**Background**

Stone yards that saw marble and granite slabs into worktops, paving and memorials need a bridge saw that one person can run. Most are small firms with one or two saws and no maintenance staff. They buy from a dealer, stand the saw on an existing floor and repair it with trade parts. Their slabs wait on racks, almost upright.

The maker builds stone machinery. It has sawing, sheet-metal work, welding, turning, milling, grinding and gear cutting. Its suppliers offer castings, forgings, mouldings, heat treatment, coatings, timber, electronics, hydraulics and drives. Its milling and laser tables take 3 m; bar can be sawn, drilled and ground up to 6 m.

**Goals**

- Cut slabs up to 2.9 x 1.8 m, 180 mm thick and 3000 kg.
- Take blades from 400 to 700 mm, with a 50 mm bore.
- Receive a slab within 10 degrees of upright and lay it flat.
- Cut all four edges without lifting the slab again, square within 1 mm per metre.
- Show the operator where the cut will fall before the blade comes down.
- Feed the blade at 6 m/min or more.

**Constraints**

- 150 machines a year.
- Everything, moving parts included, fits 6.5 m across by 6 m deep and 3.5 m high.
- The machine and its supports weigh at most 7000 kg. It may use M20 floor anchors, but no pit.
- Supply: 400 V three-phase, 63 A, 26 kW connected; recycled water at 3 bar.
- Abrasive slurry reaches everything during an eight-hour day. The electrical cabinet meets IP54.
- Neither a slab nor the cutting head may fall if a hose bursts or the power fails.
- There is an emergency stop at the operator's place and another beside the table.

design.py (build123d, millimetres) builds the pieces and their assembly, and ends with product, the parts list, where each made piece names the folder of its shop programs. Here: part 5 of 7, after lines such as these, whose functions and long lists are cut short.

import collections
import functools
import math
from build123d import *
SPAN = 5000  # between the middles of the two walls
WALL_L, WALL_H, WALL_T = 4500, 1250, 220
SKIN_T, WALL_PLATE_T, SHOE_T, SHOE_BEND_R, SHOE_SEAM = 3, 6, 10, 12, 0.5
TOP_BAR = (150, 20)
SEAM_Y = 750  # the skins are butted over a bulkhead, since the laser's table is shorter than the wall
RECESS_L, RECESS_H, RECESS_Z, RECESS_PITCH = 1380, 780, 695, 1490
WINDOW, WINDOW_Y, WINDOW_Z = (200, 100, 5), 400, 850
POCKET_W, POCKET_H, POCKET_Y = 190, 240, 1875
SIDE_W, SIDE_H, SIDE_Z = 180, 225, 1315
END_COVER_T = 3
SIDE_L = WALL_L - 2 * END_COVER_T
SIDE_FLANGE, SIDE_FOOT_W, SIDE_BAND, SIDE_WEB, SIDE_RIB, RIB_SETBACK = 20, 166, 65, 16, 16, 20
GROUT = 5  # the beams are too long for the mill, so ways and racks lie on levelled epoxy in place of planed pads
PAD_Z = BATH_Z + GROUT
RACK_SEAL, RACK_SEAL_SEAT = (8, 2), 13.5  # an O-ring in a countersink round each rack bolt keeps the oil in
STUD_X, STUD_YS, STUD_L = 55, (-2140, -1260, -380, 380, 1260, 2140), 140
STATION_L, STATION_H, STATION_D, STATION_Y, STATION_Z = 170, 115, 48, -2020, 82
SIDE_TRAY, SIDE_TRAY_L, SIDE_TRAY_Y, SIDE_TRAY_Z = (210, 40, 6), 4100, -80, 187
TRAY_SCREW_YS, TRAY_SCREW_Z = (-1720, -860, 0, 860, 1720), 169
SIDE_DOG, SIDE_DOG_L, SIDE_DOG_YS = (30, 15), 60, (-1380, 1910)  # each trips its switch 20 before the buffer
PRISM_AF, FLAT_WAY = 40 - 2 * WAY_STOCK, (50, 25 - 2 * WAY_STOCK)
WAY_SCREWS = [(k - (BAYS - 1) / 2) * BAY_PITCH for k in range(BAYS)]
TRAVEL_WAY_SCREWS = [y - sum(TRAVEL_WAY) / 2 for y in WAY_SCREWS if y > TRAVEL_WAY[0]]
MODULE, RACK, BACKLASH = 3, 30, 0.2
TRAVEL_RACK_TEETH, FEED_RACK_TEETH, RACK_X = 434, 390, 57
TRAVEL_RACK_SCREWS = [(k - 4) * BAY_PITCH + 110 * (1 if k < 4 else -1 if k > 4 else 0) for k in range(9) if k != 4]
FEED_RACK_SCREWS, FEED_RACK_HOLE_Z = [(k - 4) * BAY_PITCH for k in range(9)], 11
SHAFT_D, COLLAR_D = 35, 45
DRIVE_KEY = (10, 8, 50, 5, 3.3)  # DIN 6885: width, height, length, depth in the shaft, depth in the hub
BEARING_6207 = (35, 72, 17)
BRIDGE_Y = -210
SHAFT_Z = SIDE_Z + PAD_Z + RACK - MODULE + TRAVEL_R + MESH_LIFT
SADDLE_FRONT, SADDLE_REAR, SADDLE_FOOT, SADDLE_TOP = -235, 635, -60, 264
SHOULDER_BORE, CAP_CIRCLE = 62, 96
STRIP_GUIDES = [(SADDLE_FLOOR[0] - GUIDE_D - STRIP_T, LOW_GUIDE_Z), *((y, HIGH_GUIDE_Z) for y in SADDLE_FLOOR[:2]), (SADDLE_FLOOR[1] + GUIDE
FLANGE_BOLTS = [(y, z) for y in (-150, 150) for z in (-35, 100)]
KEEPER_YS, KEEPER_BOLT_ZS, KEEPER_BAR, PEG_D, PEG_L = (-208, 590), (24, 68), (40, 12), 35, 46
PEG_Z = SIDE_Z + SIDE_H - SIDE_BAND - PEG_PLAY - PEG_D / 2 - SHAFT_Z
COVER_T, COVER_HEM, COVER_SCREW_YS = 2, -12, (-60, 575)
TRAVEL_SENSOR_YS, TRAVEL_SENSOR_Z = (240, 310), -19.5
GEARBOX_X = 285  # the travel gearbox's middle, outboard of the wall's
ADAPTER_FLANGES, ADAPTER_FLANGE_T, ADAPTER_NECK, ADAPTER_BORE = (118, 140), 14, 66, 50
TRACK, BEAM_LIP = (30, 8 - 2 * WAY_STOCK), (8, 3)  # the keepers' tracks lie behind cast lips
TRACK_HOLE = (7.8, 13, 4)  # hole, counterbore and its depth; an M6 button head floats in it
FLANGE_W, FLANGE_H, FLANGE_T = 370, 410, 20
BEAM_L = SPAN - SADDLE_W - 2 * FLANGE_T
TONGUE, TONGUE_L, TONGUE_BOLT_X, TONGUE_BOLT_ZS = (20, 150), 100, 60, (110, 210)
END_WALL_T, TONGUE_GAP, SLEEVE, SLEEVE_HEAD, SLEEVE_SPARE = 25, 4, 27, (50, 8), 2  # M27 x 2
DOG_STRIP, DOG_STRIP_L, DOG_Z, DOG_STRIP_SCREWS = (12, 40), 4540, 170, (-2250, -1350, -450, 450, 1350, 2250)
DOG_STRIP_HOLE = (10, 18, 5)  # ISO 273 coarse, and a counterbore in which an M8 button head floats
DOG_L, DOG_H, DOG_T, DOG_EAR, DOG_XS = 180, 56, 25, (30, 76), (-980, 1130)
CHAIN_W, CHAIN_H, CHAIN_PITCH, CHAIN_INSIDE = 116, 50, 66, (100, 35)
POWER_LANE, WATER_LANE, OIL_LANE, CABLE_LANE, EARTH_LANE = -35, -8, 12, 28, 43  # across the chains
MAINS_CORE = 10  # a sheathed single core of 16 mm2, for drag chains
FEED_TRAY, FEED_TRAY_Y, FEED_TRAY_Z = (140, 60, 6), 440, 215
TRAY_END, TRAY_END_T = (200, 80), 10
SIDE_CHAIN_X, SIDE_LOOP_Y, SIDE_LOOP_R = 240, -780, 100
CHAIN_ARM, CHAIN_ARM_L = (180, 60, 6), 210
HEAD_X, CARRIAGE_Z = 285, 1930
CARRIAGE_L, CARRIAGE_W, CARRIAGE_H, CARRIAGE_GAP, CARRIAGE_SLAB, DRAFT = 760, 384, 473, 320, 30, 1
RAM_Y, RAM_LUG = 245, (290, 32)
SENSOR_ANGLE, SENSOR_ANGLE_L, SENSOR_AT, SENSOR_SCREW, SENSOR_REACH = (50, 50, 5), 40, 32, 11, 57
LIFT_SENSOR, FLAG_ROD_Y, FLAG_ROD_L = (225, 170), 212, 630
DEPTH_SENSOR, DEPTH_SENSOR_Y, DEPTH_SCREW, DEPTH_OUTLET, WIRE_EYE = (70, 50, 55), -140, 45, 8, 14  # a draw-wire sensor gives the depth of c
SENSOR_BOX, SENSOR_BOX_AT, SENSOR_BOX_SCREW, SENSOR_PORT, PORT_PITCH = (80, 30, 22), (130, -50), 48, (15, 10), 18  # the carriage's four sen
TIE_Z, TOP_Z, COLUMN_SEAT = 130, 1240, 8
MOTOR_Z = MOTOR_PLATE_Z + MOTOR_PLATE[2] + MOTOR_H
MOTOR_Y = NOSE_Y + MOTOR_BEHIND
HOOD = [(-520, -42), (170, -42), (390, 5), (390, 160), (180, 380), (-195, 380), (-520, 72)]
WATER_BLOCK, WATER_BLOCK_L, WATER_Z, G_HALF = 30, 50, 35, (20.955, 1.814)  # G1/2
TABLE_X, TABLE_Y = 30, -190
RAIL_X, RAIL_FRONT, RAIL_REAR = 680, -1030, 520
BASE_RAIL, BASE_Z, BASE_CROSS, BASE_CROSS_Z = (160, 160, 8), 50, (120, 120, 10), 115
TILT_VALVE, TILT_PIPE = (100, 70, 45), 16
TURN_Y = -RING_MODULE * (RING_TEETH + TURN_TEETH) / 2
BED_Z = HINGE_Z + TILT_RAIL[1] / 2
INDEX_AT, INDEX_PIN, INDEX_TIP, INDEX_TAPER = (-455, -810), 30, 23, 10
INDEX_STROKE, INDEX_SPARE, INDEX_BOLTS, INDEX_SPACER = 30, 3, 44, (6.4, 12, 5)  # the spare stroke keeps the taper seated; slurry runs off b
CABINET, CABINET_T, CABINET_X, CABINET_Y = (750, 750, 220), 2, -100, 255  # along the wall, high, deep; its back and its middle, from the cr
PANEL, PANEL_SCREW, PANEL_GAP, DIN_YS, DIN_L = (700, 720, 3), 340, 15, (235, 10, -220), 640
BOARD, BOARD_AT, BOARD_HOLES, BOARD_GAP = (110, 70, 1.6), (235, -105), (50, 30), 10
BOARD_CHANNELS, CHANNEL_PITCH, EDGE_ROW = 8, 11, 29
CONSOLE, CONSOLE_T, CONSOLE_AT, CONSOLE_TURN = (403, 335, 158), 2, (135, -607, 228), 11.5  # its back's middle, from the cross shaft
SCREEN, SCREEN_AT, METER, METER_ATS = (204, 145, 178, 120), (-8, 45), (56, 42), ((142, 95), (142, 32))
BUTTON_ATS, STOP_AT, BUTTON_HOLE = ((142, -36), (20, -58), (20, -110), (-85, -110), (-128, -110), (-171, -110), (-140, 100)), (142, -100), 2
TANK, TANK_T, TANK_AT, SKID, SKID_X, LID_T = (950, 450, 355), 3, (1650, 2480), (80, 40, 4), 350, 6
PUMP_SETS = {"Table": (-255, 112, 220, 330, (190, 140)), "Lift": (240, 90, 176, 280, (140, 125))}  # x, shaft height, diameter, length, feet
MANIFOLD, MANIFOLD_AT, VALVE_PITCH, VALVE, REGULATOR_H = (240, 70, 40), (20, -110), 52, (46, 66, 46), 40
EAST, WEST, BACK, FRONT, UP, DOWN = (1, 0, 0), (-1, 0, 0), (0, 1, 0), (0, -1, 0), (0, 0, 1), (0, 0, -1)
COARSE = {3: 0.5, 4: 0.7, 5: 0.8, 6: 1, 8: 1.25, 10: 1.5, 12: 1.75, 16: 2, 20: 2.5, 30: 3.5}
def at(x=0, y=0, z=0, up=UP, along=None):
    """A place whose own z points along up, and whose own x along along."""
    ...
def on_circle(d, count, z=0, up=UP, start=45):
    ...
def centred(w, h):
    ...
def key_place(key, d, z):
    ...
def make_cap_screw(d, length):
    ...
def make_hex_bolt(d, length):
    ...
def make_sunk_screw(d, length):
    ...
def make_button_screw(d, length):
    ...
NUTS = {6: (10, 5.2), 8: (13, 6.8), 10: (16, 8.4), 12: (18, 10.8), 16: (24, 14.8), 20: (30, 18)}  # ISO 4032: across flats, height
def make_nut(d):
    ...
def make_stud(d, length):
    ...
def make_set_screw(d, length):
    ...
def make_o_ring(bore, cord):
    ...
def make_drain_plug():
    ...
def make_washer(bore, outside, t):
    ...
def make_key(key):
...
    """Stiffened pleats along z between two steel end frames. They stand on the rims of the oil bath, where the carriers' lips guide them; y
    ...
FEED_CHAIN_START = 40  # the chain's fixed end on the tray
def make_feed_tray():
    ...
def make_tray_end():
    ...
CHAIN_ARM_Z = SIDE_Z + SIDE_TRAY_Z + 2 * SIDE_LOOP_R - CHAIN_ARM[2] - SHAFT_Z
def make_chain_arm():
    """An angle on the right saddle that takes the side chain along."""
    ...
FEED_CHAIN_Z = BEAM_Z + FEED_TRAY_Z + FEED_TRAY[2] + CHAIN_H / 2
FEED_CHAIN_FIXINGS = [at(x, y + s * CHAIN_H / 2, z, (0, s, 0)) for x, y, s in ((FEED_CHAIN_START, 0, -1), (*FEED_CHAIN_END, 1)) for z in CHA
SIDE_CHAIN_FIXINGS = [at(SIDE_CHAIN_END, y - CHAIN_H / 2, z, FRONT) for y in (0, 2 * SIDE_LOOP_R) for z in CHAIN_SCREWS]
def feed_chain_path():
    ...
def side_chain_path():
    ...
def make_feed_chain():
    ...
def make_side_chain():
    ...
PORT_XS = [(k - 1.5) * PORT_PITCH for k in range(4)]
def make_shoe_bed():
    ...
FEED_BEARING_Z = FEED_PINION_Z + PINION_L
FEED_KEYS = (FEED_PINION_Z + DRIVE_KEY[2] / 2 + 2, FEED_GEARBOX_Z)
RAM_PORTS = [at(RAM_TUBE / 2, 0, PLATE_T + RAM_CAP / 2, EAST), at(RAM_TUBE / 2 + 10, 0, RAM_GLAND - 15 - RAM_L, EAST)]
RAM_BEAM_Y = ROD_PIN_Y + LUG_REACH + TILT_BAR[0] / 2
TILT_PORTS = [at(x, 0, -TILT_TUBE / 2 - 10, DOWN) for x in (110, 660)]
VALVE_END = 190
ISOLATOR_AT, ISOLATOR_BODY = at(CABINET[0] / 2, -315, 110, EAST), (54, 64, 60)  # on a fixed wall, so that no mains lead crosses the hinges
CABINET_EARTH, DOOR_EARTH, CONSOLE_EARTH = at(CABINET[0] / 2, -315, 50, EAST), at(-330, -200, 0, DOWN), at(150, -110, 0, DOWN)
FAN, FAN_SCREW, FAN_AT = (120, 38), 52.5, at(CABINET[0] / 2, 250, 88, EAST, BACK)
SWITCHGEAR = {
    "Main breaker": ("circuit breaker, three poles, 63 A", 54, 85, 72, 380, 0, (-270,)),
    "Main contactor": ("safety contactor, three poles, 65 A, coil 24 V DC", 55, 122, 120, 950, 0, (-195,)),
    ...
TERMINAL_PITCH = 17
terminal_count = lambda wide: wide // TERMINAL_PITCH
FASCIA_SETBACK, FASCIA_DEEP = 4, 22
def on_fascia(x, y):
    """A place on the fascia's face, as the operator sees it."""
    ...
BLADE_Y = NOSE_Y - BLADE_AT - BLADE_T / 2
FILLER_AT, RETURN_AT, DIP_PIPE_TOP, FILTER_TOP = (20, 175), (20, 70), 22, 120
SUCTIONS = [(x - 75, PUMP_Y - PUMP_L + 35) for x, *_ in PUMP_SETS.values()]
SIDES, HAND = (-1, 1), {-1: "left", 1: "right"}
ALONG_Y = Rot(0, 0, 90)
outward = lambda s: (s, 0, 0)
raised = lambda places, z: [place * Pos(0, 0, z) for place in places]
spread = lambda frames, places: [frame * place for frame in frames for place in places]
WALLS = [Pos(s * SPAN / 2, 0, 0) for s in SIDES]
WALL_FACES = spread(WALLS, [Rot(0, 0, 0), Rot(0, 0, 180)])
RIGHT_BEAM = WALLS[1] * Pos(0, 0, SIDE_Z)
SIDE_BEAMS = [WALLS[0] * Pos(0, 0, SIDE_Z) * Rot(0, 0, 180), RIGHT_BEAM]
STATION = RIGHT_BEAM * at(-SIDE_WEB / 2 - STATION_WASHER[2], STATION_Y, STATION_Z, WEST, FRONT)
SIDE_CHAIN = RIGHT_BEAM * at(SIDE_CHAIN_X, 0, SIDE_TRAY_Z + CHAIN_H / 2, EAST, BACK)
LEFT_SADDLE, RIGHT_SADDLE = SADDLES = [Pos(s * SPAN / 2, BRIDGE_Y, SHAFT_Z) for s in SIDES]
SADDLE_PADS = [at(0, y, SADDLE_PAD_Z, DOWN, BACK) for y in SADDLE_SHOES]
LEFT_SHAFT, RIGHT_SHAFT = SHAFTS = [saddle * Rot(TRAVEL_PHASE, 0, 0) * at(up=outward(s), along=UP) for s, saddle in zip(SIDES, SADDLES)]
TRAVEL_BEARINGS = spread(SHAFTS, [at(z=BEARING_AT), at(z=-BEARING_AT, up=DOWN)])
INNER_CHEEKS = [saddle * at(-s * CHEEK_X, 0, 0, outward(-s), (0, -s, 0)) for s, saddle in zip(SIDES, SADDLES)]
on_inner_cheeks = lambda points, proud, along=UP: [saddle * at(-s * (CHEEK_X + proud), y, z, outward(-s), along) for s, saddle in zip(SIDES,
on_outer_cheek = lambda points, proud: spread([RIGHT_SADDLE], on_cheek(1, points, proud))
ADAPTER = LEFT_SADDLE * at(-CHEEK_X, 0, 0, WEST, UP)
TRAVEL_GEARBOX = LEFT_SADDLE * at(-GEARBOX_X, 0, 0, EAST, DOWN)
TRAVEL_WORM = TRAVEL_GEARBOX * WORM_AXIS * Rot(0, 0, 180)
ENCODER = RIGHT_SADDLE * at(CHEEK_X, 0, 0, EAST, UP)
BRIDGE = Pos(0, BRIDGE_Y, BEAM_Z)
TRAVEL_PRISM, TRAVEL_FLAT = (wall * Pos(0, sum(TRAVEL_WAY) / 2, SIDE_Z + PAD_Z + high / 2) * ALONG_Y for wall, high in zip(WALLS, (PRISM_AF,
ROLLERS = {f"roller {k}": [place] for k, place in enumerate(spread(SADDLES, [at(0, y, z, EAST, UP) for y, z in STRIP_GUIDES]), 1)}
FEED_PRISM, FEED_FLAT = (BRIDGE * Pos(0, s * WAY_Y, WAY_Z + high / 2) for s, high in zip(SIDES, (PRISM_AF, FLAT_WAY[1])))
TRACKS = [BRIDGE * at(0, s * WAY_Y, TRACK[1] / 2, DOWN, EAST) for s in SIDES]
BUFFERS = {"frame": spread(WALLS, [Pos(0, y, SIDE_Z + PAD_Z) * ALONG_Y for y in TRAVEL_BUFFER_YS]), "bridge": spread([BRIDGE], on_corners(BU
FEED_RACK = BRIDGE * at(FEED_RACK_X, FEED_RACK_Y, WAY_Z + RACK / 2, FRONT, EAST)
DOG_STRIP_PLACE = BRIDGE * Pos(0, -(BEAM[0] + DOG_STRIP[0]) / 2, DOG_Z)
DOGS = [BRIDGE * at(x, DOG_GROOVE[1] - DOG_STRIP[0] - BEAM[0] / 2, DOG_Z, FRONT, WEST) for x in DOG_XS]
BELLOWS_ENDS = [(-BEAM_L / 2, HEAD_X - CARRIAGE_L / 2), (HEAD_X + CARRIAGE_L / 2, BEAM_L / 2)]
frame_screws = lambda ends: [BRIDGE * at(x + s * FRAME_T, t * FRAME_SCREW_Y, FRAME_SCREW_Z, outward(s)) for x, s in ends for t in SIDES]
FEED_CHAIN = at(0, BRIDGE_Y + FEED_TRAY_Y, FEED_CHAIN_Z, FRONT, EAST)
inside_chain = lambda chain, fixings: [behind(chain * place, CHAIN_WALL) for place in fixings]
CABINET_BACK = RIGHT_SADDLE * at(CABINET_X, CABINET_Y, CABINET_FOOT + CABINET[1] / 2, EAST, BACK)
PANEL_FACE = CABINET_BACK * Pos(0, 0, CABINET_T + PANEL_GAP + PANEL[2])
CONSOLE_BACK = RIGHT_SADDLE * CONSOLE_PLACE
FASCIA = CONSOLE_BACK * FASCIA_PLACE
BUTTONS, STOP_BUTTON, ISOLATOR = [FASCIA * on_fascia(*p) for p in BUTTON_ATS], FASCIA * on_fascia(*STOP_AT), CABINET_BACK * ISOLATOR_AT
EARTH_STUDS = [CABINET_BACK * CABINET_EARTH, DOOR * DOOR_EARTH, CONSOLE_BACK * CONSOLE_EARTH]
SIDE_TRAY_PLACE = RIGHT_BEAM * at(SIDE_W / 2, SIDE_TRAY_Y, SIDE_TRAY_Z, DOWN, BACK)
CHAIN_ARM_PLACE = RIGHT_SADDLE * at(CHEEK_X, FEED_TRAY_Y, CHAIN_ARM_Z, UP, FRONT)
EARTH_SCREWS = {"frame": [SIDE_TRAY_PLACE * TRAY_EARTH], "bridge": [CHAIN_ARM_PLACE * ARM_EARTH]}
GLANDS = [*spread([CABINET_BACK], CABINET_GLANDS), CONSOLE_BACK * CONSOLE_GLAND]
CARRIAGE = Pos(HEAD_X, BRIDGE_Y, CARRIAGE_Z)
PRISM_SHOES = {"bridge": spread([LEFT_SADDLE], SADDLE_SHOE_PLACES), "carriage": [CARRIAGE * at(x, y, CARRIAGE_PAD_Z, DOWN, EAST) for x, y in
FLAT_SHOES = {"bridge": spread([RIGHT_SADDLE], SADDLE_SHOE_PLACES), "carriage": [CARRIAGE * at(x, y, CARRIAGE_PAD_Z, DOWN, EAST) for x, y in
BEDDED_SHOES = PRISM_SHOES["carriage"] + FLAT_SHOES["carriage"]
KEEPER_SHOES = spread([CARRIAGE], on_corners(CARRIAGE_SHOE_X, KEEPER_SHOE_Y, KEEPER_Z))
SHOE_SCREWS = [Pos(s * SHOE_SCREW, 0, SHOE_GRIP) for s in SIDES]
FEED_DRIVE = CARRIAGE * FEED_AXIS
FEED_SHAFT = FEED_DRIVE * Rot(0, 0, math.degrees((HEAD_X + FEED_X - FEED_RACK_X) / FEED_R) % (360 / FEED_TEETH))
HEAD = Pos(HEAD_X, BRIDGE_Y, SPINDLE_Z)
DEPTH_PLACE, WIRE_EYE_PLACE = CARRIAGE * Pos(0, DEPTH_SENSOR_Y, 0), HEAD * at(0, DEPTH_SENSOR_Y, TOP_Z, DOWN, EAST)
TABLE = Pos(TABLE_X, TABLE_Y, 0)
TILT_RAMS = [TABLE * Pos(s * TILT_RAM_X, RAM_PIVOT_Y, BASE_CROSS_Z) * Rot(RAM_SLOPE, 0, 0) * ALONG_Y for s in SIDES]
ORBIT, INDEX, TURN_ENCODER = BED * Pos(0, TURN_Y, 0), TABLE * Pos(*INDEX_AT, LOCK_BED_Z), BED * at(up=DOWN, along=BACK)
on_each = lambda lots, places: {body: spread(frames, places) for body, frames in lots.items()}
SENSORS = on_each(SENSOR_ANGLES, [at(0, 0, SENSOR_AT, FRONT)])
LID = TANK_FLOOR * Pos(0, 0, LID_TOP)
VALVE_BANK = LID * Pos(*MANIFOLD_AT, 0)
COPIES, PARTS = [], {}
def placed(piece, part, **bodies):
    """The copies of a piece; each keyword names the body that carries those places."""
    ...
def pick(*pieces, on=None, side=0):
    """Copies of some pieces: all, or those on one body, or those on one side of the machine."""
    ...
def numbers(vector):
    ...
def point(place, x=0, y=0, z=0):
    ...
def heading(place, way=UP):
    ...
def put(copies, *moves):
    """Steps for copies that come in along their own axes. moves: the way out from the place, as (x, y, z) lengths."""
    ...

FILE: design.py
def way_in(*moves):
    length = math.hypot(*moves[0])
    return {"from": numbers(v / length for v in moves[0]), "travel": round(length, 1)} if len(moves) == 1 else {"path": [list(move) for move in moves]}


def drive(*pieces, **where):
    """Screws, nuts and rings go in along their own z."""
    return [step for piece in pieces for step in put(pick(piece, **where), (0, 0, round(PARTS[piece].bounding_box().size.Z) + 5))]


def bring(copies, *moves):
    """One step along the machine's axes."""
    return [{"put": [copy.name for copy in copies], **way_in(*(moves or [(0, 0, 150)]))}]


def group(name, steps, *moves):
    """Built aside, and then brought in as one."""
    return [{"group": name, "steps": [step for part in steps for step in part]}, {"put": [f"@{name}"], **way_in(*moves)}]


def meeting(these, those, kind="weld", gap=0.35):
    """A join for each of these copies with each of those that it touches."""
    boxes = {c.name: c.shape.bounding_box(optimal=False) for c in these + those}
    near = lambda a, b: all(low <= high + gap for low, high in [*zip(a.min, b.max), *zip(b.min, a.max)])
    pairs = {tuple(sorted((a.name, b.name))) for a in these for b in those if a.name != b.name and near(boxes[a.name], boxes[b.name]) and a.shape.distance_to(b.shape) <= gap}
    return [[*pair, kind] for pair in sorted(pairs)]


def weldment(*pieces, **where):
    return meeting(pick(*pieces, **where), pick(*pieces, **where))


def joined(kind, piece, *others, **where):
    return meeting(pick(piece, **where), pick(*others, **where), kind)


def made(material, finish, *pieces):
    return {piece: {"folder": piece.lower().replace(" ", "_"), "material": material, "finish": finish} for piece in pieces}


def bought(name, material, finish, grams=None, **more):
    return {"bought": name, "material": material, "finish": finish, **({"grams": grams} if grams else {}), **more}


def thread(places, d, depth, pitch=None, male=False):
    return [{"male": male, "d": d, "pitch": pitch or COARSE[d], "from": point(place), "to": point(place, z=-depth)} for place in places]


def joint(name, kind, on, moves, place, axis, **more):
    return {"name": name, "type": kind, "on": on, "moves": moves, "at": point(place), "axis": list(axis), **more}



def run(body, frame, r, *corners):
    """Straight runs between corners in a frame, with bends of radius r."""
    corners = [Vector(point(frame, *corner)) for corner in corners]
    through = []
    for k, (a, b) in enumerate(zip(corners, corners[1:])):
        way, trim = (b - a).normalized(), min(r, 0.45 * (b - a).length)
        ends = (a + way * trim * (k > 0), b - way * trim * (k < len(corners) - 2))
        through += [[body, numbers(end), numbers(way)] for end in ends]
    return through


def in_chain(place, path, bodies, across, layer):
    """From the chain's fixed end to its moving one."""
    shares = [k / 24 for k in range(25)]
    frames = [place * at(*(path @ share), UP, path % share) for share in shares]
    loop = min(range(25), key=lambda k: (path @ shares[k]).X)
    return [[bodies[k > loop], point(frame, 0, layer, across), heading(frame, EAST)] for k, frame in enumerate(frames) if abs(k - loop) < 4 or k % 6 == 0]


def backward(through):
    return [[body, where, [-v + 0 for v in way]] for body, where, way in reversed(through)]


def single_cores(d, through):
    """Four cores side by side round one line, without twist, as (diameter, points)."""
    before, side, frames = Vector(through[0][2]), Vector(UP), []
    for body, where, way in through:
        side -= (before + Vector(way)) * (side.dot(Vector(way)) / (1 + before.dot(Vector(way))))
        before = Vector(way)
        frames.append((body, at(*where, way, side)))
    return [(d, [[body, point(frame, x, y), heading(frame)] for body, frame in frames]) for x, y in centred(d, d)]


def terminal(piece, side, screw=0, copy=0):
    """A screw in the upper (1) or the lower (-1) row of some switchgear, counted from its middle; on the mounting panel."""
    _, wide, high, deep, _, rail, places = SWITCHGEAR[piece]
    count = terminal_count(wide)
    return places[copy] + (count // 2 + screw - (count - 1) / 2) * TERMINAL_PITCH, DIN_YS[rail] + side * 0.4 * high, 0.7 * deep


def on_panel(place, *offset):
    return tuple((PANEL_FACE.inverse() * place * Pos(*offset)).position)


def lead(d, a, b, lane, over=0):
    """From one screw on the panel to another, along a lane."""
    z = max(a[2], b[2], over) + 4 * d
    return d, run("bridge", PANEL_FACE, 3 * d, a, (*a[:2], z), (a[0], lane, z), (b[0], lane, z), (*b[:2], z), b)


def from_cabinet(gland):
    """From the terminal row out through a gland."""
    screw, (x, y, z) = terminal("Terminal row", -1, 9 - 2 * gland + (gland > 9)), on_panel(GLANDS[gland])
    return run("bridge", PANEL_FACE, 30, screw, (*screw[:2], z), (0.7 * x, screw[1], z), (0.86 * x, y, z), (x + math.copysign(35, x), y, z))


def panel_wiring():
    """The leads between the switchgear, as (diameter, points)."""
    top, upper, lower, clear = DIN_YS[0] + 105, DIN_YS[1] + 110, DIN_YS[2] + 70, 115
    row = lambda screw: terminal("Terminal row", 1, screw)
    switch, fan = on_panel(ISOLATOR, 0, 0, -CABINET_T - 8 - ISOLATOR_BODY[2]), on_panel(CABINET_BACK * FAN_AT, -FAN[0] / 2, 0, -20)
    switch_in, switch_out, riser = (switch[0], switch[1] - 15, switch[2]), (switch[0], switch[1] + 15, switch[2] + 7), switch[0] - 40
    board = lambda x, y: (BOARD_AT[0] + x, BOARD_AT[1] + y, BOARD_GAP + BOARD[2] + 5)
    return [
        (10, run("bridge", PANEL_FACE, 35, row(5), (*row(5)[:2], switch[2]), (row(5)[0], *switch_in[1:]), switch_in)),
        (10, run("bridge", PANEL_FACE, 30, switch_out, (riser, *switch_out[1:]), (riser, top + 10, switch_out[2]), (terminal("Main breaker", 1)[0], top + 10, switch_out[2]),
                 (*terminal("Main breaker", 1)[:2], 110), terminal("Main breaker", 1))),
        lead(10, terminal("Main breaker", -1), terminal("Main contactor", -1), upper + 10),
        lead(10, terminal("Main contactor", 1), terminal("Soft starter", 1, -1), top + 20),
        lead(6, terminal("Soft starter", 1, -1), terminal("Drive breaker", 1), top),
        lead(6, terminal("Drive breaker", -1), terminal("Inverter", -1, 1, 1), upper + 15),
        lead(6, terminal("Inverter", -1, 1, 1), terminal("Inverter", -1, 1), upper + 30),
        lead(6, terminal("Main contactor", 1), terminal("Pump starter", 1, 0, 1), upper - 10, clear),
        lead(6, terminal("Pump starter", 1, -1, 1), terminal("Pump starter", 1, 0), upper - 10),
        lead(5, terminal("Main breaker", -1, 1), terminal("Control breaker", -1), upper - 20, clear),
        lead(5, terminal("Control breaker", 1), terminal("Power supply", 1, -1), upper - 30, 140),
        lead(10, terminal("Soft starter", -1, 2), row(7), lower + 20, clear),
        *(lead(6, terminal("Inverter", -1, 0, k), row(screw), lower + 40 + 10 * k, clear) for k, screw in enumerate((-5, 3))),
        *(lead(6, terminal("Pump starter", -1, 0, k), row(1), lower - 10 * k) for k in (0, 1)),
        lead(5, terminal("Power supply", -1), terminal("DC breaker", -1), lower + 70),
        lead(5, terminal("DC breaker", 1), terminal("PLC", 1, 3), upper - 45),
        lead(5, terminal("DC breaker", 1), terminal("Safety relay", 1), upper - 38),
        lead(4, terminal("Safety relay", 1), terminal("Main contactor", -1, 1), upper + 25),
        *(lead(4, terminal("Safety relay", 1), terminal("Inverter", -1, -2, k), upper + 25 - 5 * k, clear) for k in (0, 1)),
        *(lead(4, terminal("PLC", -1, screw), terminal("Pump starter", -1, -1, k), lower + 55 + 5 * k) for k, screw in enumerate((0, -5))),
        *(lead(4, terminal("PLC", 1, screw), terminal(piece, -1, -1, copy), upper + 5 * k)
          for k, (screw, piece, copy) in enumerate(((-5, "Soft starter", 0), (-4, "Inverter", 0), (1, "Inverter", 1)))),
        *(lead(5, terminal("PLC", -1, screw), row(to), lower + 80 + 6 * k) for k, (screw, to) in enumerate(((-4, -10), (-3, -9), (-2, -7), (-1, -1), (1, -3), (2, 9)))),
        lead(4, terminal("Safety relay", -1), row(9), lower + 10, clear),
        lead(6, terminal("PLC", -1, 4), board(0, EDGE_ROW), DIN_YS[1] - 60),
        lead(5, terminal("Safety relay", -1), board(-49, -15), lower + 80),
        *(lead(4, board((k - (BOARD_CHANNELS - 1) / 2) * CHANNEL_PITCH, -EDGE_ROW), row(k // 3 - 4), lower - 10 - 4 * k) for k in range(BOARD_CHANNELS)),
        (4, run("bridge", PANEL_FACE, 15, terminal("PLC", 1, 4), (*terminal("PLC", 1, 4)[:2], fan[2]), (fan[0], upper, fan[2]), fan)),
    ]


def earthing():
    """Cabinet, door, console, bridge and wall, each on a stud or screw of its own; the motors are earthed by their cables."""
    block, (wall, door, console) = lambda side, screw: terminal("Earth block", side, screw), EARTH_STUDS
    inside, arm, tray = lambda stud: on_panel(stud, 0, 0, -10), EARTH_SCREWS["bridge"][0], EARTH_SCREWS["frame"][0]
    up = lambda place, z: point(place, z=z)
    screen = (CONSOLE_BACK.inverse() * FASCIA * on_fascia(*SCREEN_AT) * Pos(0, 0, -34)).position
    return [
        lead(6, terminal("Terminal row", 1, 5), block(1, -2), DIN_YS[2] + 50, 60),
        (6, run("bridge", PANEL_FACE, 20, block(-1, 1), (*block(-1, 1)[:2], inside(wall)[2]), (300, *inside(wall)[1:]), inside(wall))),
        (4, run("bridge", PANEL_FACE, 20, block(1, 1), (*block(1, 1)[:2], 150), (200, -80, 150), (250, -80, 150)) + run("door", door, 0, (0, 0, -40), (0, 0, -10))),  # a loop beside the hinges
        (4, run("bridge", CONSOLE_BACK, 20, tuple(screen), (screen.X, screen.Y, 60), (*tuple(CONSOLE_EARTH.position)[:2], 60), (*tuple(CONSOLE_EARTH.position)[:2], 10))),
        (6, run("bridge", Pos(0, 0, 0), 25, up(wall, 4), up(wall, 45), point(wall, 0, 0, 45)[:2] + up(arm, 100)[2:], point(arm, -235, 0, 100), up(arm, 100), up(arm, 3))),
        (6, run("frame", Pos(0, 0, 0), 25, up(tray, 3), up(tray, 25), point(SIDE_CHAIN, SIDE_CHAIN_END + 50, 0, EARTH_LANE))
         + in_chain(SIDE_CHAIN, side_chain_path(), ("frame", "bridge"), EARTH_LANE, 0)
         + run("bridge", arm, 20, (-40, 123, 25), (-95, 123, 25), (-95, 110, 70), (-20, 10, 70), (0, 0, 3))),
    ]


def console_wiring():
    """One loom from the screen to the meters and to each contact block."""
    on_fascia_at = lambda p, deep: tuple((on_fascia(*p) * Pos(0, 0, -deep)).position)
    stops = [(SCREEN_AT, 34), *((p, 45) for p in METER_ATS), *((p, 48 + CONSOLE_T) for p in (BUTTON_ATS[0], STOP_AT, *BUTTON_ATS[1:]))]
    return [(4, run("bridge", FASCIA, 14, on_fascia_at(*a), on_fascia_at(a[0], 85), on_fascia_at(b[0], 85), on_fascia_at(*b))) for a, b in zip(stops, stops[1:])]

def cables():
    feed_path, side_path, floor = feed_chain_path(), side_chain_path(), Pos(0, 0, 0)
    gland_at = lambda gland, y: (GLANDS[gland].position.X - SPAN / 2, y, GLANDS[gland].position.Z - SHAFT_Z)
    under_gland = lambda gland, y, z: (*gland_at(gland, y)[:2], z)  # cables cross under the opened door
    chain_z, tray_z, head_z = CHAIN_ARM_Z + CHAIN_ARM[2] + CHAIN_H / 2, FEED_CHAIN_Z - SHAFT_Z, TOP_Z - CHAIN_H / 2
    right_x, climb_x, chain_x, low_z = TABLE_X + RAIL_X + 300, SPAN / 2 + 320, SPAN / 2 + SIDE_CHAIN_X, SIDE_Z + SIDE_TRAY_Z + CHAIN_H / 2

    def up_the_wall(lane, layer, y, *start):
        """From the floor into the side chain, and out of it beside the right saddle."""
        climb = run("frame", floor, 80, *start, (climb_x, y, 14), (climb_x, y, low_z + 40), (chain_x + lane, y - 140, low_z + layer), (chain_x + lane, SIDE_CHAIN_END + 60, low_z + layer))
        return climb + in_chain(SIDE_CHAIN, side_path, ("frame", "bridge"), lane, -layer)

    def chain_to_cabinet(lane, layer, gland, y):
        x, z = SIDE_CHAIN_X + lane, chain_z - layer
        return run("bridge", RIGHT_SADDLE, 80, (x, 520, z), (x, y, z), under_gland(gland, y, z), gland_at(gland, y), gland_at(gland, 690)) + backward(from_cabinet(gland))

    def to_head(lane, layer, *start):
        """Round the saddle, along the feed tray and through the feed chain."""
        y, z = FEED_TRAY_Y + lane, tray_z + layer
        along = run("bridge", RIGHT_SADDLE, 70, *start, (-260, start[-1][1], z + 110), (-420, y, z + 90), (-700, y, z), (FEED_CHAIN_START + 100 - SPAN / 2, y, z))
        return along + in_chain(FEED_CHAIN, feed_path, ("bridge", "head"), -lane, layer)

    def chain_to_head(lane, layer, y):
        x, z = SIDE_CHAIN_X + lane, chain_z - layer
        return to_head(lane, layer, (x, 520, z), (x, y, z))

    def cabinet_to_head(lane, layer, gland):
        return from_cabinet(gland) + to_head(lane, layer, gland_at(gland, 690), gland_at(gland, 760))

    def on_head(lane, layer, r, *corners):
        return run("head", HEAD, r, (160, FEED_TRAY_Y + lane, head_z - layer), (270, FEED_TRAY_Y + lane, head_z - layer), *corners)

    def from_unit(x, y_floor):
        """Corners from the valve bank's back to the floor, and along it behind the right wall."""
        bank = VALVE_BANK.position
        return [(bank.X + x, bank.Y + MANIFOLD[1] / 2, bank.Z + 20), (bank.X + x, y_floor, bank.Z + 20), (bank.X + x, y_floor, 12), (climb_x, y_floor, 12)]

    def to_table(x, lane, *corners):
        """From the valve bank's front, along the floor to the table's right side."""
        bank, edge = VALVE_BANK.position, TANK_AT[1] - TANK[1] / 2 - 70
        ends = [(TABLE_X + a, TABLE_Y + b, c) for a, b, c in corners]
        return run("frame", floor, 55, (bank.X + x, bank.Y - MANIFOLD[1] / 2, bank.Z + 20), (bank.X + x, edge, bank.Z + 20), (bank.X + x, edge, 10), (bank.X + x, 1700, 10), (right_x + lane, 700, 10), *ends)

    def round_hinge(x, lane, *corners):
        """A loop beside the right hinge, over the tilt rail and down between the spines."""
        y, over = -800 + lane, BED_Z + 10
        loop = to_table(x, lane, (RAIL_X + 300 + lane, -700, 10), (RAIL_X + 120 + lane, -1050, 110), (RAIL_X + 140 + lane, -1060, 260))
        return loop + run("tilt frame", TABLE, 45, (RAIL_X + 130 + lane, -1030, over - 40), (RAIL_X + 60, y - 100, over + 10), (RAIL_X - 100, y, over), *corners)

    valve = lambda s, *corners: run(f"{HAND[s]} barrel", TILT_RAMS[s > 0], 0, *corners)
    valve_z = TILT_PORTS[0].position.Z - TILT_VALVE[2] + 12
    sensor_tail = lambda body, k: [[body, point(SENSORS[body][k], z=22), heading(SENSORS[body][k])]]
    hang = lambda k: run("head", HEAD, 90, (470 + 15 * k, 200, 1130), (510 + 15 * k, 20, 940), (440, -20 + 20 * k, 760))
    box_x, box_y = SENSOR_BOX_AT
    into_port = lambda k, y: [(box_x + PORT_XS[k], y, 75), (box_x + PORT_XS[k], box_y, 75), (box_x + PORT_XS[k], box_y, SENSOR_BOX[2] + SENSOR_PORT[1])]
    lines = [
        # mains, water and the lift's oil
        *single_cores(MAINS_CORE, up_the_wall(POWER_LANE, 0, 780, (3100, 1700, 14)) + chain_to_cabinet(POWER_LANE, 0, 2, 800)),
        (22, up_the_wall(WATER_LANE, 0, 740, (3130, 1650, 14)) + chain_to_head(WATER_LANE, 0, 740)
         + on_head(WATER_LANE, 0, 70, (270, 300, 1130), (270, -350, 1130), (270, -350, 330), (HOOD[2][0] + 15, -390, 230), (HOOD[2][0] + 15, BLADE_Y, 230), (HOOD[2][0] + 15, BLADE_Y, WATER_Z + 105))),
        *((12, up_the_wall(OIL_LANE, s * 8, 690 + 10 * s, *from_unit(65 + 10 * s, 2800 + 10 * s)) + chain_to_head(OIL_LANE, s * 8, 700 + 8 * s)
           + on_head(OIL_LANE, s * 8, 36, (270 + 8 * s, 360, 1110 + 20 * s), (x, 360, 1110 + 20 * s), (x, 360, TOP_Z + port.Z), *[(0, 360, TOP_Z + port.Z)] * bool(x), (0, RAM_Y + port.X, TOP_Z + port.Z)))
          for s, x, port in zip((1, -1), (-80, 0), (place.position for place in RAM_PORTS))),
        # pump motors and valves
        (14, run("frame", LID, 45, (PUMP_SETS["Lift"][0] + 123, 10, 90), (430, 10, 90), (430, 330, 90)) + up_the_wall(CABLE_LANE, -8, 650, (2080, 2850, 400), (2080, 2850, 12), (climb_x, 2850, 12))
         + chain_to_cabinet(CABLE_LANE, -8, 4, 830)),
        (12, run("frame", LID, 40, (PUMP_SETS["Table"][0] + 154, 30, 112), (-40, 30, 112), (-40, 290, 112), (400, 290, 112), (400, 40, 90), (PUMP_SETS["Lift"][0] + 123, 40, 90))),
        (14, up_the_wall(CABLE_LANE, 8, 620, *from_unit(-60, 2770)) + chain_to_cabinet(CABLE_LANE, 8, 6, 850)),
        (8, run("frame", STATION, 25, (STATION_L / 2, -10, 25), (STATION_L / 2 + 22, -10, 60), (STATION_L / 2 + 10, -20, 100), (STATION_L / 2, -125, 100), (STATION_L / 2 - 80, -140, 0))
         + run("frame", floor, 50, (SPAN / 2, -1900, WALL_H + 5), (SPAN / 2, WALL_L / 2 + 40, WALL_H + 5), (SPAN / 2, WALL_L / 2 + 40, 5), (SPAN / 2, 2745, 5), *from_unit(-80, 2745)[2::-1])),
        # motors and switches on the bridge and the head
        (20, cabinet_to_head(POWER_LANE, 0, 1) + on_head(POWER_LANE, 0, 70, (300, 260, MOTOR_Z), (185, 120, MOTOR_Z), (185, MOTOR_Y + 227, MOTOR_Z))),
        (10, cabinet_to_head(CABLE_LANE, -8, 3) + on_head(CABLE_LANE, -8, 60, (400, 330, 1180)) + hang(0) + run("carriage", CARRIAGE, 40, (330, 0, 40), (200, 20, 6), (-100, 60, 6), (-185, 150, 100), (-237, 185, 100))),
        (8, cabinet_to_head(CABLE_LANE, 8, 5) + on_head(CABLE_LANE, 8, 60, (415, 330, 1180)) + hang(1) + run("carriage", CARRIAGE, 30, (345, -20, 40), (300, box_y, 5), (230, box_y, 5), (200, box_y, 16), (box_x + SENSOR_BOX[0] / 2, box_y, 16))),
        (5, sensor_tail("carriage", 2) + run("carriage", CARRIAGE, 20, (LIFT_SENSOR[0], 90, SENSOR_AT), (LIFT_SENSOR[0], 50, SENSOR_AT), *into_port(2, 10))),
        *((5, sensor_tail("carriage", k) + run("carriage", CARRIAGE, 40, (s * 400, -270, -280), (s * 330, -260, -340), (s * 225, -215, -300), (s * 225, -205, 20), (s * 215, -100, 6), (box_x + s * 60, -100, 6), *into_port(3 * k, -100)))
          for k, s in enumerate(SIDES)),
        (5, run("carriage", CARRIAGE, 20, (DEPTH_SENSOR[0] / 2, DEPTH_SENSOR_Y, 20), (box_x + PORT_XS[1], DEPTH_SENSOR_Y, 20), *into_port(1, -110))),
        (12, from_cabinet(7) + run("bridge", RIGHT_SADDLE, 50, gland_at(7, 690), gland_at(7, 750), (-200, 750, tray_z), (-330, 520, tray_z), (300 - SPAN, 520, tray_z), (200 - SPAN, 700, tray_z),
                                   (-SPAN - GEARBOX_X, 700, 180), (-SPAN - GEARBOX_X, WORM_FLANGE + 112, 165))),
        (6, from_cabinet(8) + run("bridge", RIGHT_SADDLE, 25, gland_at(8, 690), gland_at(8, 720), under_gland(8, 720, 90), (135, 720, 90), (135, 100, 90), (155, 70, 20), (155, 38, 0))),
        *((5, from_cabinet(10) + run("bridge", RIGHT_SADDLE, 25, gland_at(10, 690), gland_at(10, 730 + 8 * k), under_gland(10, 730 + 8 * k, 100), (150, 730 + 8 * k, 100), (CHEEK_X + SENSOR_AT, y, 100))
           + backward(sensor_tail("bridge", k)))
          for k, y in enumerate(TRAVEL_SENSOR_YS)),
        (5, from_cabinet(9) + run("bridge", RIGHT_SADDLE, 25, gland_at(9, 690), gland_at(9, 710), under_gland(9, 710, 110), (128, 710, 110), (128, -330, 110), (100, -380, 30), (90, BLADE_Y, 30), (34, BLADE_Y, 34))),
        (18, from_cabinet(0) + [["bridge", point(RIGHT_SADDLE, 62, -290, 300), numbers(Vector(0.1, -1, -0.4).normalized())]]
         + run("bridge", CONSOLE_BACK, 55, (-CONSOLE[0] / 2 - 35, 20, 45), (SCREEN_AT[0], 20, 45), (SCREEN_AT[0], 20, CONSOLE[2] - FASCIA_SETBACK - 34))),
        # the table's oil and switches
        *((16, to_table(-90 + 10 * s, -50 - 10 * s, (RAIL_X + 250 - 10 * s, -300 + 15 * s, 10), (RAIL_X - 80, -300 + 15 * s, 10)) + valve(1, (VALVE_END + 60, 20 * s, valve_z), (VALVE_END, 20 * s, valve_z))) for s in SIDES),
        *((16, valve(1, (x, TILT_VALVE[1] / 2, valve_z), (x, 100, valve_z)) + valve(-1, (x, -100, valve_z), (x, -TILT_VALVE[1] / 2, valve_z))) for x in (VALVE_END - 75, VALVE_END - 25)),
        *((14, round_hinge(-30 + 10 * s, 10 + 10 * s, (90 + 20 * s, -790 + 10 * s, BED_Z + 10), (20 * s, -720, BED_Z - 50), (20 * s, TURN_Y - 52, BED_Z - 50))) for s in SIDES),
        *((d, round_hinge(10 + 14 * k, 40 + 12 * k, (400, y, BED_Z + 10), (INDEX_AT[0] + x, y, BED_Z + 10), (INDEX_AT[0] + x, y, z), (INDEX_AT[0] + x, INDEX_AT[1] + INDEX_BOLTS / 2 + 8, z)))
          for k, (d, x, y, z) in enumerate(((10, 46, -718, 260), (10, 46, -704, 235), (5, 15, -690, 215)))),
        (6, round_hinge(52, 76, (400, -670, BED_Z + 10), (150, -670, BED_Z + 10), (150, -670, 200), (150, 0, 200), (150, 0, BED_Z - 34), (38, 0, BED_Z - 34))),
        (5, to_table(70, -80, (RAIL_X + 220, RAM_BEAM_Y, 10), (RAIL_X - BASE_RAIL[0] / 2 - SENSOR_AT, RAM_BEAM_Y, 10), (RAIL_X - BASE_RAIL[0] / 2 - SENSOR_AT, RAM_BEAM_Y, 100)) + backward(sensor_tail("frame", 0))),
        # suction, pressure and return at the power unit
        *((20, run("frame", LID, 45, (a, b, DIP_PIPE_TOP), (a, b, high), (x - 38, b, high))) for (a, b), (x, high, *_) in zip(SUCTIONS, PUMP_SETS.values())),
        *((16, run("frame", LID, 70, (x, -160, high + 48), (x, -160, high + 130), (MANIFOLD_AT[0] + s * 150, -135, high + 60), (MANIFOLD_AT[0] + s * 150, -115, 20), (MANIFOLD_AT[0] + s * MANIFOLD[0] / 2, -115, 20)))
          for s, (x, high, *_) in zip(SIDES, PUMP_SETS.values())),
        (16, run("frame", LID, 45, (RETURN_AT[0], MANIFOLD_AT[1] + MANIFOLD[1] / 2, 20), (RETURN_AT[0], 0, 20), (RETURN_AT[0], 0, FILTER_TOP + 70), (*RETURN_AT, FILTER_TOP + 70), (*RETURN_AT, FILTER_TOP))),
    ]
    draw_wire = (1, [["carriage", point(DEPTH_PLACE, z=DEPTH_SENSOR[2] + DEPTH_OUTLET), list(UP)], ["head", point(WIRE_EYE_PLACE, z=2 * WIRE_EYE - 5), list(UP)]])
    lots = {"black rubber": lines + panel_wiring() + console_wiring(), "#8fb82a plastic": earthing(), "stainless steel": [draw_wire]}
    return [{"d": d, "finish": finish, "through": through} for finish, lot in lots.items() for d, through in lot]


if __name__ == "__main__":
    drive_key = make_key(DRIVE_KEY)
    assembly = Compound(children=[
        *placed("Middle skin", make_middle_skin(), frame=WALL_FACES),  # Middle skin
        *placed("Right skin", make_right_skin(), frame=spread(WALL_FACES, [Pos(0, RECESS_PITCH, 0)])),  # Right skin
        *placed("Left skin", make_left_skin(), frame=spread(WALL_FACES, [Pos(0, -RECESS_PITCH, 0)])),  # Left skin
        *placed("Recess pan", make_recess_pan(), frame=spread(WALL_FACES, [at(PAN_X, s * RECESS_PITCH, RECESS_Z, EAST, BACK) for s in SIDES])),  # Recess pan
        *placed("Window pan", make_window_pan(), frame=spread(WALL_FACES, [at(PAN_X, 0, RECESS_Z, EAST, BACK)])),  # Window pan
        *placed("Window sleeve", make_window_sleeve(), frame=spread(WALLS, [Pos(0, s * WINDOW_Y, WINDOW_Z) for s in SIDES])),  # Window sleeve
        *placed("Wall end", make_wall_end(), frame=spread(WALL_FACES, [at(0, SKIN_END, 0, BACK, WEST)])),  # Wall end
        *placed("Bulkhead", make_bulkhead(), frame=spread(WALL_FACES, [at(0, SEAM_Y - WALL_PLATE_T / 2, 0, BACK, WEST)])),  # Bulkhead
        *placed("Anchor shoe", make_anchor_shoe(), frame=spread(WALL_FACES, [at(WALL_T / 2 - SHOE_T, s * POCKET_Y, 0, EAST, BACK) for s in SIDES])),  # Anchor shoe
        *placed("Top bar", make_top_bar(), frame=spread(WALLS, [Pos(0, 0, WALL_H - TOP_BAR[1] / 2) * ALONG_Y])),  # Top bar
        *placed("Levelling stud", make_stud(20, STUD_L), frame=spread(WALLS, [Pos(x, y, WALL_H - TOP_BAR[1] + STUD_L) for x, y in SIDE_STUDS])),  # Levelling stud
        *placed("Levelling nut", make_nut(20), frame=spread(SIDE_BEAMS, [Pos(x, y, -NUTS[20][1]) for x, y in SIDE_STUDS])),  # Levelling nut
        *placed("Beam nut", make_nut(20), frame=spread(SIDE_BEAMS, [at(x, y, SIDE_FLANGE, UP, (x, 0, 0)) for x, y in SIDE_STUDS])),  # Beam nut
        *placed("Side beam", make_side_beam(), frame=SIDE_BEAMS),  # Side beam
        *placed("Side bed", make_side_bed(), frame=SIDE_BEAMS),  # Side bed
        *placed("Prism way", make_prism_way(), frame=[TRAVEL_PRISM]),  # Prism way
        *placed("Flat way", make_flat_way(), frame=[TRAVEL_FLAT]),  # Flat way
        *placed("Prism screw", make_sunk_screw(8, 60), frame=[TRAVEL_PRISM * Pos(x, 0, PRISM_AF / 2) for x in TRAVEL_WAY_SCREWS], bridge=[FEED_PRISM * Pos(x, 0, PRISM_AF / 2) for x in WAY_SCREWS]),  # Prism screw
        *placed("Way screw", make_sunk_screw(8, 45), frame=[TRAVEL_FLAT * Pos(x, 0, FLAT_WAY[1] / 2 - WAY_SINK) for x in TRAVEL_WAY_SCREWS], bridge=[FEED_FLAT * Pos(x, 0, FLAT_WAY[1] / 2 - WAY_SINK) for x in WAY_SCREWS]),  # Way screw
        *placed("Buffer", make_buffer(), **BUFFERS),  # Buffer
        *placed("Buffer washer", make_washer(*BUFFER_WASHER), **on_each(BUFFERS, [at(z=BUFFER_GRIP)])),  # Buffer washer
        *placed("Buffer screw", make_cap_screw(12, 40), **on_each(BUFFERS, [at(z=BUFFER_GRIP + BUFFER_WASHER[2])])),  # Buffer screw
        *placed("Travel rack", make_travel_rack(), frame=spread(SIDE_BEAMS, [Pos(RACK_X, 0, PAD_Z) * ALONG_Y])),  # Travel rack
        *placed("Rack bolt", make_hex_bolt(8, 35), frame=spread(SIDE_BEAMS, [at(RACK_X, y, SIDE_H - SIDE_BAND, DOWN, EAST) for y in TRAVEL_RACK_SCREWS])),  # Rack bolt
        *placed("Rack seal", make_o_ring(*RACK_SEAL), frame=spread(SIDE_BEAMS, raised(RACK_SEALS, -0.4 * RACK_SEAL[1]))),  # Rack seal
        *placed("Drain plug", make_drain_plug(), frame=spread(SIDE_BEAMS, [SIDE_DRAIN_AT]), bridge=[BRIDGE * BEAM_DRAIN_AT]),  # Drain plug
        *placed("Cover strip", make_cover_strip(), frame=raised(WALLS, SIDE_Z + SIDE_H)),  # Cover strip
        *placed("End cover", make_end_cover(), frame=spread(SIDE_BEAMS, [at(0, s * SIDE_L / 2, 0, (0, s, 0), outward(-s)) for s in SIDES])),  # End cover
        *placed("End screw", make_button_screw(6, 16), frame=spread(SIDE_BEAMS, raised(END_SCREWS, END_COVER_T))),  # End screw
        *placed("Side tray", make_side_tray(), frame=[SIDE_TRAY_PLACE]),  # Side tray
        *placed("Side tray screw", make_cap_screw(8, 20), frame=[RIGHT_BEAM * at(SIDE_W / 2 + SIDE_TRAY[2], y, TRAY_SCREW_Z, EAST) for y in TRAY_SCREW_YS]),  # Side tray screw
        *placed("Side dog", make_side_dog(), frame=[RIGHT_BEAM * Pos(CHEEK_X + SENSOR_AT, y, SIDE_TRAY_Z + SIDE_DOG[1] / 2) * ALONG_Y for y in SIDE_DOG_YS]),  # Side dog
        *placed("Side chain", make_side_chain(), frame=[SIDE_CHAIN]),  # Side chain
        *placed("Button station", make_button_station(), frame=[STATION]),  # Button station
        *placed("Station washer", make_washer(*STATION_WASHER), frame=[STATION * Pos(x, STATION_SCREW_Z, -STATION_WASHER[2]) for x in STATION_EARS]),  # Station washer
        *placed("Station screw", make_cap_screw(6, 16), frame=[STATION * Pos(x, STATION_SCREW_Z, 4) for x in STATION_EARS]),  # Station screw

        *placed("Saddle", make_saddle(), bridge=SADDLES),  # Saddle
        *placed("Shoe shim", make_shoe_shim(), bridge=spread(SADDLES, SADDLE_PADS)),  # Shoe shim
        *placed("Prism shoe", make_prism_shoe(), **PRISM_SHOES),  # Prism shoe
        *placed("Flat shoe", make_flat_shoe(), bridge=FLAT_SHOES["bridge"], carriage=FLAT_SHOES["carriage"] + KEEPER_SHOES),  # Flat shoe
        *placed("Shoe screw", make_cap_screw(8, 25), bridge=spread(PRISM_SHOES["bridge"] + FLAT_SHOES["bridge"], SHOE_SCREWS)),  # Shoe screw
        *placed("Shoe bed", make_shoe_bed(), carriage=raised(BEDDED_SHOES, -GROUT)),  # Shoe bed
        *placed("Bedded shoe screw", make_cap_screw(8, 30), carriage=spread(BEDDED_SHOES, SHOE_SCREWS)),  # Bedded shoe screw
        *placed("Strip guide", make_strip_guide(), bridge=[place for place, in ROLLERS.values()]),  # Strip guide
        *placed("Strip roller", make_strip_roller(), **ROLLERS),  # Strip roller
        *placed("Guide screw", make_sunk_screw(8, 40), bridge=spread(SADDLES, on_cheek(-1, STRIP_GUIDES) + on_cheek(1, STRIP_GUIDES))),  # Guide screw
        *placed("Saddle cover", make_saddle_cover(), bridge=[LEFT_SADDLE]),  # Saddle cover
        *placed("Plugged cover", make_plugged_cover(), bridge=[RIGHT_SADDLE]),  # Plugged cover
        *placed("Cover plug", make_cover_plug(), bridge=[RIGHT_SADDLE * COVER_PLUG_AT]),  # Cover plug
        *placed("Cover screw", make_button_screw(8, 16), bridge=[LEFT_SADDLE * Pos(x, y, SADDLE_TOP + COVER_T) for x, y in COVER_SCREWS]),  # Cover screw
        *placed("Keeper bar", make_keeper_bar(), bridge=on_inner_cheeks([(y, sum(KEEPER_SPAN) / 2) for y in KEEPER_YS], KEEPER_BAR[1] / 2)),  # Keeper bar
        *placed("Keeper bolt", make_hex_bolt(10, 30), bridge=on_inner_cheeks([(y, z) for y in KEEPER_YS for z in KEEPER_BOLT_ZS], KEEPER_BAR[1])),  # Keeper bolt
        *placed("Keeper peg", make_keeper_peg(), bridge=on_inner_cheeks([(y, PEG_Z) for y in KEEPER_YS], 0)),  # Keeper peg
        *placed("Peg bolt", make_hex_bolt(10, 30), bridge=on_inner_cheeks([(y, PEG_Z) for y in KEEPER_YS], KEEPER_BAR[1])),  # Peg bolt
        *placed("Drive shaft", make_drive_shaft(), cross_shaft=[LEFT_SHAFT]),  # Drive shaft
        *placed("Idle shaft", make_idle_shaft(), cross_shaft=[RIGHT_SHAFT]),  # Idle shaft
        *placed("Travel pinion", make_travel_pinion(), cross_shaft=raised(SHAFTS, PINION_AT)),  # Travel pinion
        *placed("Pinion key", drive_key, cross_shaft=spread(SHAFTS, [key_place(DRIVE_KEY, SHAFT_D, SHAFT_KEYS[1])]), feed_shaft=[FEED_SHAFT * key_place(DRIVE_KEY, SHAFT_D, FEED_KEYS[0])]),  # Pinion key
        *placed("Coupling key", drive_key, cross_shaft=spread(SHAFTS, [key_place(DRIVE_KEY, SHAFT_D, SHAFT_KEYS[0])])),  # Coupling key
        *placed("Gearbox key", drive_key, cross_shaft=[LEFT_SHAFT * key_place(DRIVE_KEY, SHAFT_D, SHAFT_KEYS[2])], feed_shaft=[FEED_SHAFT * key_place(DRIVE_KEY, SHAFT_D, FEED_KEYS[1])]),  # Gearbox key
        *placed("Pinion bearing inner", make_inner_ring(BEARING_6207), cross_shaft=TRAVEL_BEARINGS, feed_shaft=raised([FEED_DRIVE], FEED_BEARING_Z)),  # Pinion bearing inner
        *placed("Pinion bearing outer", make_outer_ring(BEARING_6207), bridge=TRAVEL_BEARINGS, carriage=raised([FEED_DRIVE], FEED_BEARING_Z)),  # Pinion bearing outer
        *placed("Coupling", make_coupling(), cross_shaft=spread(SHAFTS, [at(z=-COUPLING_AT, up=DOWN, along=EAST)])),  # Coupling
        *placed("Cross tube", make_cross_tube(), cross_shaft=[Pos(0, BRIDGE_Y, SHAFT_Z)]),  # Cross tube
        *placed("Gearbox adapter", make_gearbox_adapter(), bridge=[ADAPTER]),  # Gearbox adapter
        *placed("Adapter bolt", make_hex_bolt(8, 30), bridge=spread([ADAPTER], on_circle(CAP_CIRCLE, 4, ADAPTER_FLANGE_T))),  # Adapter bolt
        *placed("Gearbox bolt", make_hex_bolt(8, 25), bridge=spread([ADAPTER], on_circle(WORM_CIRCLE, 4, ADAPTER_L - ADAPTER_FLANGE_T, DOWN))),  # Gearbox bolt
        *placed("Travel gearbox", make_gearbox_case(), bridge=[TRAVEL_GEARBOX]),  # Travel gearbox
        *placed("Travel worm cap", make_gearbox_plug(), bridge=[TRAVEL_WORM]),  # Travel worm cap
        *placed("Travel worm wheel", make_worm_wheel(), cross_shaft=raised([LEFT_SHAFT], GEARBOX_X)),  # Travel worm wheel
        *placed("Travel stator", make_gearmotor_frame(*TRAVEL_MOTOR), bridge=[TRAVEL_WORM]),  # Travel stator

        *placed("Travel rotor", make_gearmotor_rotor(*TRAVEL_MOTOR), travel_rotor=[TRAVEL_WORM]),  # Travel rotor
        *placed("Travel brake", make_motor_brake(), bridge=[TRAVEL_WORM]),  # Travel brake
        *placed("Travel motor cowl", make_motor_cowl(*TRAVEL_MOTOR), bridge=[TRAVEL_WORM]),  # Travel motor cowl
        *placed("Encoder", make_encoder_body(), bridge=[ENCODER]),  # Encoder
        *placed("Encoder hub", make_encoder_hub(), cross_shaft=[ENCODER]),  # Encoder hub
        *placed("Encoder set screw", make_set_screw(5, 5), **on_each({"cross_shaft": [ENCODER], "deck": [TURN_ENCODER]}, raised([ENCODER_GRUB], -SLIP / 2))),  # Encoder set screw
        *placed("Encoder screw", make_cap_screw(8, 25), **on_each({"bridge": [ENCODER], "tilt_frame": [TURN_ENCODER]}, on_circle(CAP_CIRCLE, 4, ENCODER_FLANGE))),  # Encoder screw

        *placed("Bridge beam", make_bridge_beam(), bridge=[BRIDGE]),  # Bridge beam
        *placed("Bridge bed", make_bridge_bed(), bridge=[BRIDGE]),  # Bridge bed
        *placed("Feed prism", make_feed_prism(), bridge=[FEED_PRISM]),  # Feed prism
        *placed("Feed way", make_feed_way(), bridge=[FEED_FLAT]),  # Feed way
        *placed("Keeper track", make_keeper_track(), bridge=TRACKS),  # Keeper track
        *placed("Track bed", make_track_bed(), bridge=raised(TRACKS, -(TRACK[1] + GROUT) / 2)),  # Track bed
        *placed("Track screw", make_button_screw(6, 20), bridge=spread(TRACKS, raised(TRACK_FIXINGS, -TRACK_HOLE[2]))),  # Track screw
        *placed("Beam flange", make_beam_flange(), bridge=INNER_CHEEKS),  # Beam flange
        *placed("Flange bolt", make_hex_bolt(16, 40), bridge=on_inner_cheeks(FLANGE_BOLTS, FLANGE_T)),  # Flange bolt
        *placed("Beam tongue", make_beam_tongue(), bridge=[BRIDGE * at(s * (BEAM_L - TONGUE_L) / 2, t * TONGUE_Y, TONGUE_Z, UP, outward(-s)) for s in SIDES for t in SIDES]),  # Beam tongue
        *placed("Tongue sleeve", make_tongue_sleeve(), bridge=spread([BRIDGE], raised(TONGUE_BOLTS, SLEEVE_SPARE))),  # Tongue sleeve
        *placed("Tongue bolt", make_hex_bolt(16, 60), bridge=spread([BRIDGE], raised(TONGUE_BOLTS, SLEEVE_SPARE + SLEEVE_HEAD[1]))),  # Tongue bolt
        *placed("Feed rack", make_feed_rack(), bridge=[FEED_RACK]),  # Feed rack
        *placed("Feed rack screw", make_sunk_screw(8, 50), bridge=[FEED_RACK * at(x, RACK / 2, FEED_RACK_HOLE_Z, BACK) for x in FEED_RACK_SCREWS]),  # Feed rack screw
        *placed("Dog strip", make_dog_strip(), bridge=[DOG_STRIP_PLACE]),  # Dog strip
        *placed("Dog strip screw", make_button_screw(8, 20), bridge=spread([DOG_STRIP_PLACE], raised(DOG_STRIP_FIXINGS, -DOG_STRIP_HOLE[2]))),  # Dog strip screw
        *placed("Feed dog", make_feed_dog(), bridge=DOGS),  # Feed dog
        *placed("Dog screw", make_set_screw(6, 16), bridge=spread(DOGS, raised(DOG_SCREWS, 16 - (DOG_EAR[1] - DOG_STRIP[1]) / 2))),  # Dog screw
        *placed("Left bellows", make_bellows(BELLOWS_ENDS[0][1] - BELLOWS_ENDS[0][0]), bridge=[BRIDGE * at(BELLOWS_ENDS[0][0], 0, 0, EAST, BACK)]),  # Left bellows
        *placed("Right bellows", make_bellows(BELLOWS_ENDS[1][1] - BELLOWS_ENDS[1][0]), bridge=[BRIDGE * at(BELLOWS_ENDS[1][0], 0, 0, EAST, BACK)]),  # Right bellows
        *placed("Bellows screw", make_button_screw(6, 12), bridge=frame_screws([(s * BEAM_L / 2, -s) for s in SIDES]), carriage=frame_screws([(HEAD_X + s * CARRIAGE_L / 2, s) for s in SIDES])),  # Bellows screw
        *placed("Feed tray", make_feed_tray(), bridge=[BRIDGE * Pos(0, FEED_TRAY_Y, FEED_TRAY_Z)]),  # Feed tray
        *placed("Tray end", make_tray_end(), bridge=on_inner_cheeks([(FEED_TRAY_Y, TRAY_END_Z)], 0, BACK)),  # Tray end
        *placed("Tray end screw", make_cap_screw(10, 30), bridge=on_inner_cheeks(TRAY_BOLTS, TRAY_END_T)),  # Tray end screw
        *placed("Feed chain", make_feed_chain(), bridge=[FEED_CHAIN]),  # Feed chain
        *placed("Chain arm", make_chain_arm(), bridge=[CHAIN_ARM_PLACE]),  # Chain arm
        *placed("Chain arm bolt", make_hex_bolt(10, 25), bridge=on_outer_cheek(TRAY_BOLTS, CHAIN_ARM[2])),  # Chain arm bolt
        *placed("Chain screw", make_button_screw(6, 8), frame=inside_chain(SIDE_CHAIN, SIDE_CHAIN_FIXINGS[:2]), bridge=inside_chain(SIDE_CHAIN, SIDE_CHAIN_FIXINGS[2:]) + inside_chain(FEED_CHAIN, FEED_CHAIN_FIXINGS[:2]), head=inside_chain(FEED_CHAIN, FEED_CHAIN_FIXINGS[2:])),  # Chain screw
